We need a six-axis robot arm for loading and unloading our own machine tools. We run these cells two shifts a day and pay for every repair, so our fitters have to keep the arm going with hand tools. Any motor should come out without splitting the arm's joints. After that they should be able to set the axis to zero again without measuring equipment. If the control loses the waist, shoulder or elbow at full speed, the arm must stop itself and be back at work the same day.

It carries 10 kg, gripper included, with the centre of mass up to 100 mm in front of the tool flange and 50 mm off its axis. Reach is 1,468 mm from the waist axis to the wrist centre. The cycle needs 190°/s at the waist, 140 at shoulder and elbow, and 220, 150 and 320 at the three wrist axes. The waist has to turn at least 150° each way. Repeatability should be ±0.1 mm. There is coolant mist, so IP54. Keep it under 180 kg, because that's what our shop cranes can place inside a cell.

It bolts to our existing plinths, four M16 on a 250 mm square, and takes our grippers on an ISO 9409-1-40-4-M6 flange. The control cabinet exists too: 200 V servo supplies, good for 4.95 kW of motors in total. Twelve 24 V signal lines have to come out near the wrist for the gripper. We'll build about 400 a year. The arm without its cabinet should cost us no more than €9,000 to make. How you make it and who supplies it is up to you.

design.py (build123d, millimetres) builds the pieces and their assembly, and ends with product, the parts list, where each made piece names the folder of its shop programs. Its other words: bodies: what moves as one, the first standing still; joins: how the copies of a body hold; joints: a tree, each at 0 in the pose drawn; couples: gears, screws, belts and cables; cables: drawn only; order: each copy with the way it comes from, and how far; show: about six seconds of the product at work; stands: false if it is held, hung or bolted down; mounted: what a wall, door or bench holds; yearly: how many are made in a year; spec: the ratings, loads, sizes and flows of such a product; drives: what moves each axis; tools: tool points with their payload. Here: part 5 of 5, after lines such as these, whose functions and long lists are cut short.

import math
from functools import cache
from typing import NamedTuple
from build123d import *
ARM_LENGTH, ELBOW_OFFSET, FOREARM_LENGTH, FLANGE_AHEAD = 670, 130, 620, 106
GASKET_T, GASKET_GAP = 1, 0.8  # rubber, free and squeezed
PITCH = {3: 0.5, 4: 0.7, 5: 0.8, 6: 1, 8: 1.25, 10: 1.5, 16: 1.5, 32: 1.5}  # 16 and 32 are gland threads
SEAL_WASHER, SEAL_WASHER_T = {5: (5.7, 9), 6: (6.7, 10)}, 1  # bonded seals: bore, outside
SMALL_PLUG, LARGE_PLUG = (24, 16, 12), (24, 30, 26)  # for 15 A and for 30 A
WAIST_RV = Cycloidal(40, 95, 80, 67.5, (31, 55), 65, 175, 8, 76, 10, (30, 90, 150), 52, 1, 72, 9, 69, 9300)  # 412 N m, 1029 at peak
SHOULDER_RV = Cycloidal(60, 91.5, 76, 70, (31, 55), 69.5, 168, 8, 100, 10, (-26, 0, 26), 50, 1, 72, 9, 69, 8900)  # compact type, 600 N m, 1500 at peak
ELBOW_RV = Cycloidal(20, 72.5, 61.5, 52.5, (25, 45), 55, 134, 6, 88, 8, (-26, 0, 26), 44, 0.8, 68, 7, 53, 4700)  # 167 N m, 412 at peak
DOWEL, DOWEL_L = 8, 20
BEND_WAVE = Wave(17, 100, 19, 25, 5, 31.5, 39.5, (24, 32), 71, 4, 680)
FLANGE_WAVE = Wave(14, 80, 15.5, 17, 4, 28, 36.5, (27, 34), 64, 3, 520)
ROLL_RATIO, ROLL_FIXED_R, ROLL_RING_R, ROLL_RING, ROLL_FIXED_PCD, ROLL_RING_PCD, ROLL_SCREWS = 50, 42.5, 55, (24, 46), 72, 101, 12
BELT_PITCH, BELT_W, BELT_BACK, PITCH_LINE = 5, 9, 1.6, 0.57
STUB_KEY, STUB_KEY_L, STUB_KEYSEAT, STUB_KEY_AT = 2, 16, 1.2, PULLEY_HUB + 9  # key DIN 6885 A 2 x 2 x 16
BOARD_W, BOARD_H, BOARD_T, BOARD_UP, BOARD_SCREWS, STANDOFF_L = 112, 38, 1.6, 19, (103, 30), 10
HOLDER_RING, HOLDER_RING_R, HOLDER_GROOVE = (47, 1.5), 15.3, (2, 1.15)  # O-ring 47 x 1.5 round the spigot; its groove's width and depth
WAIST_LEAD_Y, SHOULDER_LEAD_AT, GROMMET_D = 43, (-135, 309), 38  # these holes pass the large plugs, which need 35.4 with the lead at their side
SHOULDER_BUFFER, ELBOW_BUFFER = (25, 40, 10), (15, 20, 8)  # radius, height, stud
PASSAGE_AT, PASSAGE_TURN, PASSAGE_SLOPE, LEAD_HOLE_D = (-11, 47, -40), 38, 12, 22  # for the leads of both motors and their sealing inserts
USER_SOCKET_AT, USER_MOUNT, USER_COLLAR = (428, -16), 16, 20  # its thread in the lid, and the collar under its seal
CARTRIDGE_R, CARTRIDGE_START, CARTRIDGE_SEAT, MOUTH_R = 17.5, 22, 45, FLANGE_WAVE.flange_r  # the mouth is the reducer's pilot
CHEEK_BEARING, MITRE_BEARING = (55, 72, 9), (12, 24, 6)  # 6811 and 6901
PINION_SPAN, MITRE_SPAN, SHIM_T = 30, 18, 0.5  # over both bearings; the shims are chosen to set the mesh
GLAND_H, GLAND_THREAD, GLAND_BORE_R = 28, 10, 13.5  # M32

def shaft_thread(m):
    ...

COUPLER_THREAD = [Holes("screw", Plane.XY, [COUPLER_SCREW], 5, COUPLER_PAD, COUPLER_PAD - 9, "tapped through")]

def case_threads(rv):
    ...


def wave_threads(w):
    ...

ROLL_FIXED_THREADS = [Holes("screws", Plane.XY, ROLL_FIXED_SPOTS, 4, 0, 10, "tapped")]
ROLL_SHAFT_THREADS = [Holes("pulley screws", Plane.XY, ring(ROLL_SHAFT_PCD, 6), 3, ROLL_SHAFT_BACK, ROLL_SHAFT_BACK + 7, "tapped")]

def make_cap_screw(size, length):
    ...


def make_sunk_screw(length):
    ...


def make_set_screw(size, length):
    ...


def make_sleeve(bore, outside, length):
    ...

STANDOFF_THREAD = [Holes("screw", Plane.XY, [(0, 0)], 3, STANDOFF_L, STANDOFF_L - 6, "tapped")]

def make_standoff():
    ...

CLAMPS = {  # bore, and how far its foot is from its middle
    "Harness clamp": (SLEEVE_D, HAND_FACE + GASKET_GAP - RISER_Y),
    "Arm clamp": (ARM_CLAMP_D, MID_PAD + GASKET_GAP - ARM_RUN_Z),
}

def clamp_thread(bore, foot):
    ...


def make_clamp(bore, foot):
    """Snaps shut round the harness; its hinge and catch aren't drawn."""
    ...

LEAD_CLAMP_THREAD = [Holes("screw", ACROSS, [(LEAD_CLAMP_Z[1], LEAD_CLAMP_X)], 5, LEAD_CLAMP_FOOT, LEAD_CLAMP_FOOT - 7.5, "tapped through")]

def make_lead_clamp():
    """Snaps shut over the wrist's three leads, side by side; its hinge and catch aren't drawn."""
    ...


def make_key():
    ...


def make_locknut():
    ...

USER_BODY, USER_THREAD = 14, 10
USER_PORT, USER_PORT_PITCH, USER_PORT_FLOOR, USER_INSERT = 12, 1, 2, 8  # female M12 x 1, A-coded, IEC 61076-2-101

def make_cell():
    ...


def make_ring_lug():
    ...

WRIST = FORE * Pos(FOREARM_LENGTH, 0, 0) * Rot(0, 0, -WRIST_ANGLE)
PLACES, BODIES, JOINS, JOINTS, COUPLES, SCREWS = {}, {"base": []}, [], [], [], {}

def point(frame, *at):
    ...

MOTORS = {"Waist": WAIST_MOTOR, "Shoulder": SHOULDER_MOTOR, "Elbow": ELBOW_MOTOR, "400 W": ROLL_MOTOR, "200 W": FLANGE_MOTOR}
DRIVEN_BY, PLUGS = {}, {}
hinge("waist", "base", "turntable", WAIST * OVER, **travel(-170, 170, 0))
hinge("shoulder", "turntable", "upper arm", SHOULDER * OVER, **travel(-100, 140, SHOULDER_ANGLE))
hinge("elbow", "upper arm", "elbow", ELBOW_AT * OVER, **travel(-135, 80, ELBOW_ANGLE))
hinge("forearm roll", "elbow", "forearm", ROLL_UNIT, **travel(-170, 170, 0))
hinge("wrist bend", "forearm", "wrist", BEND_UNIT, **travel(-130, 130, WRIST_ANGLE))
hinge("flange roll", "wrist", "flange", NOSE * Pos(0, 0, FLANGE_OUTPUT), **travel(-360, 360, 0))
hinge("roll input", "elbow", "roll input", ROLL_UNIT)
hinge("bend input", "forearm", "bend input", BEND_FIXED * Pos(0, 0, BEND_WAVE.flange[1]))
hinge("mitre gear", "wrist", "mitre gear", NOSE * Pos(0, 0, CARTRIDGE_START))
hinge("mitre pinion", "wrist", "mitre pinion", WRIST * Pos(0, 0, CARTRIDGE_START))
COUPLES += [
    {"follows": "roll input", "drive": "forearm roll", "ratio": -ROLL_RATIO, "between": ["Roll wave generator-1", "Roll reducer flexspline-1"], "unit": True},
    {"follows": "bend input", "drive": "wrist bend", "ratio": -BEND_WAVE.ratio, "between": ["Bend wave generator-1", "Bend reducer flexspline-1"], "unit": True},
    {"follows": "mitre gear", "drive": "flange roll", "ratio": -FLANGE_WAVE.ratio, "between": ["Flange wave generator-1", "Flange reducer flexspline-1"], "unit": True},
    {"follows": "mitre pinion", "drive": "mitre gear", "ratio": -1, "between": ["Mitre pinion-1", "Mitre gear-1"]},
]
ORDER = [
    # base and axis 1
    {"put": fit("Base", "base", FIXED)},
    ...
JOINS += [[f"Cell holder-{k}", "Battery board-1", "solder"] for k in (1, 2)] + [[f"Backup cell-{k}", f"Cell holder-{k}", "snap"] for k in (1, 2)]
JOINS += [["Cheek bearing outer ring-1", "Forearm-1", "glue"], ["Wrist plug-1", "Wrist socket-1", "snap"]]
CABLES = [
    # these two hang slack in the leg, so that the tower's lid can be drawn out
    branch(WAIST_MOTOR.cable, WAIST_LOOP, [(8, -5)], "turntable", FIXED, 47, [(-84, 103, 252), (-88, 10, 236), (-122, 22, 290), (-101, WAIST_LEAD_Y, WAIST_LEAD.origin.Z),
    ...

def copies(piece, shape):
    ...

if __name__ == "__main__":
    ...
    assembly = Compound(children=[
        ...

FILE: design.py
        *copies("Backup cell", make_cell()),  # Backup cell
        *copies("Earth lug", make_ring_lug()),  # Earth lug
        *copies("Standoff", make_standoff()),  # Standoff
        PLACES["Harness clamp"][0] * make_clamp(*CLAMPS["Harness clamp"]),  # Harness clamp-1
        PLACES["Arm clamp"][0] * make_clamp(*CLAMPS["Arm clamp"]),  # Arm clamp-1
        PLACES["Lead clamp"][0] * make_lead_clamp(),  # Lead clamp-1
        *copies("Seal washer M5", make_sleeve(*SEAL_WASHER[5], SEAL_WASHER_T)),  # Seal washer M5
        *copies("Seal washer M6", make_sleeve(*SEAL_WASHER[6], SEAL_WASHER_T)),  # Seal washer M6
        *copies("Dowel", make_sleeve(0, DOWEL, DOWEL_L)),  # Dowel
        *copies("Locknut", make_locknut()),  # Locknut
        *copies("Mitre shim", make_sleeve(12.05, 18, SHIM_T)),  # Mitre shim
        PLACES["Pinion spacer"][0] * make_sleeve(12.05, 15, PINION_SPAN - 2 * MITRE_BEARING[2]),  # Pinion spacer-1
        PLACES["Gear spacer"][0] * make_sleeve(12.05, 15, MITRE_SPAN - 2 * MITRE_BEARING[2]),  # Gear spacer-1
        PLACES["Key"][0] * make_key(),  # Key-1
        *copies("Washer", make_sleeve(4.3, 9, 0.8)),  # Washer
        *copies("Grease plug", make_set_screw(10, 10)),  # Grease plug
        PLACES["Wrist grease plug"][0] * make_set_screw(6, 8),  # Wrist grease plug-1
        PLACES["Thread plug M10"][0] * make_set_screw(10, 10),  # Thread plug M10-1
        *copies("Painted plug M10", make_set_screw(10, 10)),  # Painted plug M10
        *copies("Thread plug M5", make_set_screw(5, 6)),  # Thread plug M5
        *copies("Pulley set screw", make_set_screw(4, 6)),  # Pulley set screw
        *copies("Nose set screw", make_set_screw(3, 4)),  # Nose set screw
        *copies("Tube screw", make_sunk_screw(10)),  # Tube screw
        *copies("Cover screw", make_sunk_screw(8)),  # Cover screw
        *copies("Lid screw", make_sunk_screw(8)),  # Lid screw
        *copies("Hatch screw", make_sunk_screw(10)),  # Hatch screw
        *copies("Screw M3x6", make_cap_screw(3, 6)),  # Screw M3x6
        *copies("Screw M3x10", make_cap_screw(3, 10)),  # Screw M3x10
        *copies("Screw M3x16", make_cap_screw(3, 16)),  # Screw M3x16
        *copies("Screw M4x8", make_cap_screw(4, 8)),  # Screw M4x8
        *copies("Screw M4x10", make_cap_screw(4, 10)),  # Screw M4x10
        *copies("Screw M4x12", make_cap_screw(4, 12)),  # Screw M4x12
        *copies("Screw M4x16", make_cap_screw(4, 16)),  # Screw M4x16
        *copies("Screw M4x20", make_cap_screw(4, 20)),  # Screw M4x20
        *copies("Screw M4x30", make_cap_screw(4, 30)),  # Screw M4x30
        *copies("Screw M5x10", make_cap_screw(5, 10)),  # Screw M5x10
        *copies("Screw M5x12", make_cap_screw(5, 12)),  # Screw M5x12
        PLACES["Screw M5x25"][0] * make_cap_screw(5, 25),  # Screw M5x25-1
        PLACES["Screw M5x80"][0] * make_cap_screw(5, 80),  # Screw M5x80-1
        PLACES["Screw M6x16"][0] * make_cap_screw(6, 16),  # Screw M6x16-1
        *copies("Screw M6x20", make_cap_screw(6, 20)),  # Screw M6x20
        *copies("Screw M6x30", make_cap_screw(6, 30)),  # Screw M6x30
        PLACES["Screw M6x70"][0] * make_cap_screw(6, 70),  # Screw M6x70-1
        PLACES["Screw M6x80"][0] * make_cap_screw(6, 80),  # Screw M6x80-1
        *copies("Screw M6x100", make_cap_screw(6, 100)),  # Screw M6x100
        *copies("Screw M8x16", make_cap_screw(8, 16)),  # Screw M8x16
        *copies("Screw M8x25", make_cap_screw(8, 25)),  # Screw M8x25
        *copies("Screw M8x30", make_cap_screw(8, 30)),  # Screw M8x30
        *copies("Screw M8x40", make_cap_screw(8, 40)),  # Screw M8x40
        *copies("Screw M8x50", make_cap_screw(8, 50)),  # Screw M8x50
        *copies("Screw M10x30", make_cap_screw(10, 30)),  # Screw M10x30
    ])


def made(material, finish, **more):
    return {"material": material, "finish": finish, **more}


def threads(features):
    return [{"male": False, "d": f.d, "pitch": PITCH[f.d], "from": point(f.plane.location, *spot, f.z0), "to": point(f.plane.location, *spot, f.z1)} for f in features for spot in f.spots]


def male(d, z0, z1, pitch=None):
    return [{"male": True, "d": d, "pitch": pitch or PITCH[d], "from": [0, 0, z0], "to": [0, 0, z1]}]


def bought(name, material, finish, grams, tapped=()):
    return {"bought": name, "material": material, "finish": finish, "grams": round(grams, 1), **({"threads": tapped} if tapped else {})}


WHITE, BLACK = "#f2f2f0 paint", "#141414 paint"
MADE = {
    "Base": made("cast iron", WHITE),
    "Turntable": made("ductile iron", WHITE),
    "Upper arm": made("ductile iron", WHITE),
    "Elbow housing": made("aluminium A356", WHITE),
    "Forearm": made("aluminium A356", WHITE),
    "Wrist housing": made("aluminium A356", WHITE),
    "Oval cover": made("ABS", "#f2f2f0 plastic"),
    "Cover gasket": made("foam", "#d6d6d2 plastic"),  # closed-cell EPDM
    **{name: made("rubber NBR", "black rubber") for name in ("Hub gasket", "Arm gasket", "Panel gasket", "Tower gasket", "Hatch gasket")},
    **{name: made("mild steel S235", WHITE) for name in ("Hub lid", "Arm lid", "Connector panel", "Tower lid", "Hatch lid")},
    "Battery board": made("FR4", "green"),
    "Wrist motor plate": made("mild steel S235", "zinc steel"),
    "Roll motor plate": made("mild steel S235", BLACK),
    "Belt housing": made("aluminium 6061-T6", BLACK),
    "Belt lid": made("mild steel S235", BLACK),
    "Stop pin": made("structural steel S355", "blackened steel"),
    "Stop holder": made("steel C45", "blackened steel"),
    "Cover ring": made("mild steel S235", "zinc steel"),
    "Stop block": made("alloy steel 42CrMo4", "blackened steel"),
    "Elbow cap": made("aluminium 6061-T6", WHITE),
    "Nose cap": made("aluminium 6061-T6", WHITE),
    "Tool flange": made("steel C45", "blackened steel"),
    "Mitre cartridge": made("aluminium 7075-T6", "aluminium"),
    "Trunnion": made("steel C45", "blackened steel"),
    "Cable tube": made("acetal (POM)", "#efeee8 plastic"),
    **{f"{joint} input gear": made("case-hardening steel 16MnCr5", "steel") for joint in ("Waist", "Shoulder", "Elbow")},
    **{name: made("case-hardening steel 16MnCr5", "steel", threads=male(10, CARTRIDGE_START + span, CARTRIDGE_START + span + 6, 0.75)) for name, span in (("Mitre pinion", PINION_SPAN), ("Mitre gear", MITRE_SPAN))},
    **{name: made("aluminium 6061-T6", "aluminium") for name in ("Motor pulley", "Wrist pulley", "Roll pulley")},
}
BOUGHT, SWIVEL = {}, "swivel conduit gland M32 x 1.5 for corrugated conduit NW 29, IP66"
for kind, m in MOTORS.items():
    name = f"AC servo motor {m.title}, with 24 V brake, absolute encoder and socket"
    BOUGHT |= {
        f"{kind} motor stator": bought(name, "aluminium", BLACK, 0.70 * m.grams),
        f"{kind} motor rotor": bought(name, "steel", "steel", 0.21 * m.grams, threads(shaft_thread(m))),
        f"{kind} motor brake": bought(name, "steel", "zinc steel", 0.072 * m.grams),
        f"{kind} motor encoder": bought(name, "PBT", "#2a6b3a plastic", 0.012 * m.grams),
    }
for joint, rv in (("Waist", WAIST_RV), ("Shoulder", SHOULDER_RV), ("Elbow", ELBOW_RV)):
    name = f"two-stage cycloidal reducer, size {rv.size}, with angular-contact main bearings"
    BOUGHT |= {
        f"{joint} reducer case": bought(name, "hardened steel", "blackened steel", 0.39 * rv.grams),
        f"{joint} reducer carrier": bought(name, "hardened steel", "steel", 0.395 * rv.grams, threads(case_threads(rv))),
        f"{joint} reducer disc": bought(name, "hardened steel", "steel", 0.081 * rv.grams),
        f"{joint} reducer O-ring": bought(name, "rubber NBR", "black rubber", 2),
        f"{joint} reducer crank": bought(name, "hardened steel", "steel", 0.026 * rv.grams),
    }
for joint, name, grams, tapped in (
    ("Roll", f"hollow strain wave reducer, size 25, ratio {ROLL_RATIO}", 2100, (ROLL_FIXED_THREADS, [], ROLL_SHAFT_THREADS)),
    *[(joint, f"strain wave reducer, size {w.size}, ratio {w.ratio}", w.grams, ([], wave_threads(w), [])) for joint, w in (("Bend", BEND_WAVE), ("Flange", FLANGE_WAVE))],
):
    for part, share, holes in zip(("reducer case", "reducer flexspline", "wave generator"), (0.33, 0.43, 0.24) if joint == "Roll" else (0.72, 0.21, 0.07), tapped):
        BOUGHT[f"{joint} {part}"] = bought(name + ", with crossed-roller bearing", "hardened steel", "steel", share * grams, threads(holes))
BOUGHT |= {
    **{f"{joint} belt": bought(f"toothed belt HTD {length}-5M-{BELT_W}", "rubber CR", "black rubber", length / 28) for joint, length in (("Roll", 380), ("Bend", 600), ("Flange", 425))},
    **{f"Mitre bearing {side} ring": {"bought": "BEARING 6901"} for side in ("inner", "outer")},
    **{f"Cheek bearing {side} ring": bought("sealed ball bearing 6811, 55 x 72 x 9", "bearing steel", "steel", grams) for side, grams in (("inner", 30), ("outer", 53))},
    "Input seal": bought("radial shaft seal 35 x 47 x 7", "rubber NBR", "black rubber", 9),
    "Flange seal": bought("radial shaft seal 40 x 52 x 5", "rubber NBR", "black rubber", 8),
    "Waist seal": bought("V-ring shaft seal VL-275", "rubber NBR", "black rubber", 30),
    "Carrier O-ring": {"bought": "ORING 54x2"},
    "Holder O-ring": bought(f"O-ring {HOLDER_RING[0]} x {HOLDER_RING[1]}", "rubber NBR", "black rubber", 0.3),
    "Gland seal": bought(f"flat sealing ring for gland M32, 32 x 36 x {GASKET_T}", "rubber NBR", "black rubber", 0.3),
    "Harness gland": bought("conduit gland M32 x 1.5 for corrugated conduit NW 29, IP66", "PA6", "black plastic", 24, male(32, 0, -GLAND_THREAD)),
    "Swivel gland": bought(SWIVEL, "brass", "nickel", 55, male(32, 0, -GLAND_THREAD)),
    "Swivel socket": bought(SWIVEL, "PA6", "black plastic", 13),
    "Gland nut": bought("gland locknut M32 x 1.5", "brass", "nickel", 26, [{**male(32, 0, 5)[0], "male": False}]),
    **{f"{joint} conduit": bought("corrugated conduit NW 29, 34.5 across, cut to length", "PA6", "black plastic", 55) for joint in ("Shoulder", "Elbow")},
    **{name: bought(f"snap clamp for a harness of {size[0]}, with M5 brass insert", "PA6", "black plastic", 9, threads(clamp_thread(*size))) for name, size in CLAMPS.items()},
    "Lead clamp": bought("snap clamp for three leads of 6, 9 and 9, with M5 brass insert", "PA6", "black plastic", 9, threads(LEAD_CLAMP_THREAD)),
    "Grommet": bought(f"slit sealing grommet {GROMMET_D} for sheathed cable of 10, IP65", "rubber NBR", "black rubber", 11),
    "Lead seal": bought(f"slit sealing insert {LEAD_HOLE_D} for sheathed cable of 9, IP65", "rubber NBR", "black rubber", 4),
    "Large plug": bought("latching servo plug, 12 poles, 30 A, IP65, moulded on its lead", "PBT", "black plastic", math.prod(LARGE_PLUG) / 600),
    "Small plug": bought("latching servo plug, 12 poles, 15 A, IP65, with removable crimp contacts and a sealed cable entry at its end or side", "PBT", "black plastic", math.prod(SMALL_PLUG) / 600),
    "Wrist socket": bought("keyed hybrid socket, 8 x 10 A and 30 x 4 A, with removable crimp contacts, strain relief and a foot with M5 insert", "PBT", "black plastic", 18, threads(COUPLER_THREAD)),
    "Wrist plug": bought("keyed, latching hybrid plug, 8 x 10 A and 30 x 4 A, with strain relief", "PBT", "black plastic", 9),
    **{f"{joint} buffer": bought(f"solid polyurethane buffer {2 * r} x {high}, 90 Shore A, with M{stud} stud", "polyurethane on steel", "#e6e4dc plastic", grams, male(stud, 0, -1.6 * stud))
       for joint, (r, high, stud), grams in (("Shoulder", SHOULDER_BUFFER, 130), ("Elbow", ELBOW_BUFFER, 30))},
    "Bulkhead socket": bought("heavy-duty modular connector 24B, 9 x 40 A, 17 x 10 A, 50 x 4 A and earth, bulkhead housing with strain relief", "aluminium", "grey paint", 360),
    "Socket gasket": bought("flange gasket for bulkhead housing 24B", "rubber NBR", "black rubber", 2),
    "User socket": bought("panel socket M12 x 1, female, A-coded, 12 poles, potted, IP67, rear mounted by M16 x 1.5", "brass", "nickel", 20,
                          [*male(USER_MOUNT, 0, USER_THREAD), {**male(USER_PORT, USER_THREAD, USER_PORT_FLOOR, USER_PORT_PITCH)[0], "male": False}]),
    "Socket nut": bought("locknut M16 x 1.5", "brass", "nickel", 3, [{**male(USER_MOUNT, 0, 3)[0], "male": False}]),
    "Socket seal": bought(f"flat sealing ring for M16, {USER_MOUNT} x {USER_COLLAR} x {GASKET_T}", "rubber NBR", "black rubber", 0.1),
    "Cell holder": bought("cell holder for one AA, solder pins", "PP", "black plastic", 5),
    "Backup cell": bought("primary cell ER14505, 3.6 V, size AA", "steel", "#5b3d8f plastic", 18),
    "Earth lug": bought("ring cable lug M5, 2.5 mm2", "copper", "tin", 1.5),
    "Standoff": bought(f"blind self-clinching standoff M3 x {STANDOFF_L}", "steel", "zinc steel", 0.8, threads(STANDOFF_THREAD)),
    "Dowel": {"bought": f"ISO2338 {DOWEL}x{DOWEL_L}"},
    "Locknut": bought("self-locking bearing nut M10 x 0.75, 18 x 5.2", "steel", "blackened steel", 6, [{**male(10, 0, 5.2, 0.75)[0], "male": False}]),
    "Mitre shim": bought(f"shim ring DIN 988 12 x 18 x {SHIM_T}", "steel", "steel", 0.6),
    **{name: bought(f"ground bearing spacer 12 x 15 x {span - 2 * MITRE_BEARING[2]}", "steel", "steel", (span - 2 * MITRE_BEARING[2]) / 2) for name, span in (("Pinion spacer", PINION_SPAN), ("Gear spacer", MITRE_SPAN))},
    "Key": bought(f"parallel key DIN 6885 A {STUB_KEY} x {STUB_KEY} x {STUB_KEY_L}", "steel", "steel", 0.5),
    **{f"Seal washer M{size}": bought(f"bonded seal washer {bore} x {outside} x {SEAL_WASHER_T}", "steel", "zinc steel", 0.3) for size, (bore, outside) in SEAL_WASHER.items()},
    "Washer": {"bought": "ISO7089 M4"},
    "Grease plug": {"bought": "ISO4026 M10x10"},
    "Wrist grease plug": {"bought": "ISO4026 M6x8"},
    "Thread plug M10": {"bought": "ISO4026 M10x10", "finish": "blackened steel"},
    "Painted plug M10": {"bought": "ISO4026 M10x10", "finish": WHITE},
    "Thread plug M5": {"bought": "ISO4026 M5x6", "finish": "blackened steel"},
    "Pulley set screw": {"bought": "ISO4026 M4x6"},
    "Nose set screw": {"bought": "ISO4026 M3x4"},
    "Tube screw": {"bought": "ISO10642 M3x10", "finish": "blackened steel"},
    "Cover screw": {"bought": "ISO10642 M3x8", "finish": WHITE},
    "Hatch screw": {"bought": "ISO10642 M3x10", "finish": "blackened steel"},
    "Lid screw": {"bought": "ISO10642 M3x8", "finish": "blackened steel"},
    **{name: {"bought": f"ISO4762 M{size}x{length}", "finish": "blackened steel"} for name, (size, length) in SCREWS.items()},
}


def drive(joint, rated, peak, speed, **more):
    return {"joint": joint, "by": DRIVEN_BY[joint], "rated": rated, "peak": peak, "speed": speed, "brake": True, **more}


product = {
    "name": "Six-axis industrial robot arm, 10 kg, 1468 mm",
    "yearly": 400,
    "pieces": {**{name: {"folder": name.lower().replace(" ", "_"), **piece} for name, piece in MADE.items()}, **BOUGHT},
    "bodies": BODIES,
    "joins": JOINS,
    "joints": JOINTS,
    "couples": COUPLES,
    # rated and peak are each the lower of the reducer's limit and the motor's torque x ratio x 0.8
    "drives": [
        drive("waist", 305, 915, 190),
        drive("shoulder", 519, 1500, 140),
        drive("elbow", 167, 412, 140),
        drive("forearm roll", 51, 127, 220),
        drive("wrist bend", 31, 70, 150),
        drive("flange roll", 10, 30, 320, **{"with": "wrist bend"}),
    ],
    "tools": [{"on": "Tool flange-1", "at": point(WRIST, FLANGE_AHEAD, 0, 0), "payload_kg": 10}],
    "cables": CABLES,
    "order": ORDER,
    "show": [
        {"move": {"shoulder": 70, "elbow": 15, "wrist bend": 5}, "seconds": 1.3},
        {"move": {"flange roll": 180}, "seconds": 0.6},
        {"move": {"shoulder": 25, "elbow": -10, "wrist bend": 30}, "seconds": 0.8},
        {"move": {"waist": 100, "forearm roll": 90, "flange roll": -180}, "seconds": 1.3},
        {"move": {"shoulder": 60, "elbow": -25, "wrist bend": -110}, "seconds": 1},
        {"move": {"waist": 0, "shoulder": 0, "elbow": 0, "forearm roll": 0, "wrist bend": 0, "flange roll": 0}, "seconds": 1.4},
    ],
    "stands": False,
    "mounted": ["Base-1"],
    "spec": {
        "grams": 161000, "ip": 54, "volts": 200, "watts": 4950,
        "mates": [["Tool flange-1", "PCD 40"], ["Base-1", "holes 250"]],
        "loads": [{"on": "Tool flange-1", "newtons": 300, "way": [0, 0, -1], "at": point(WRIST, FLANGE_AHEAD, 0, 0)}],  # the payload in a stop at 3 g
    },
}
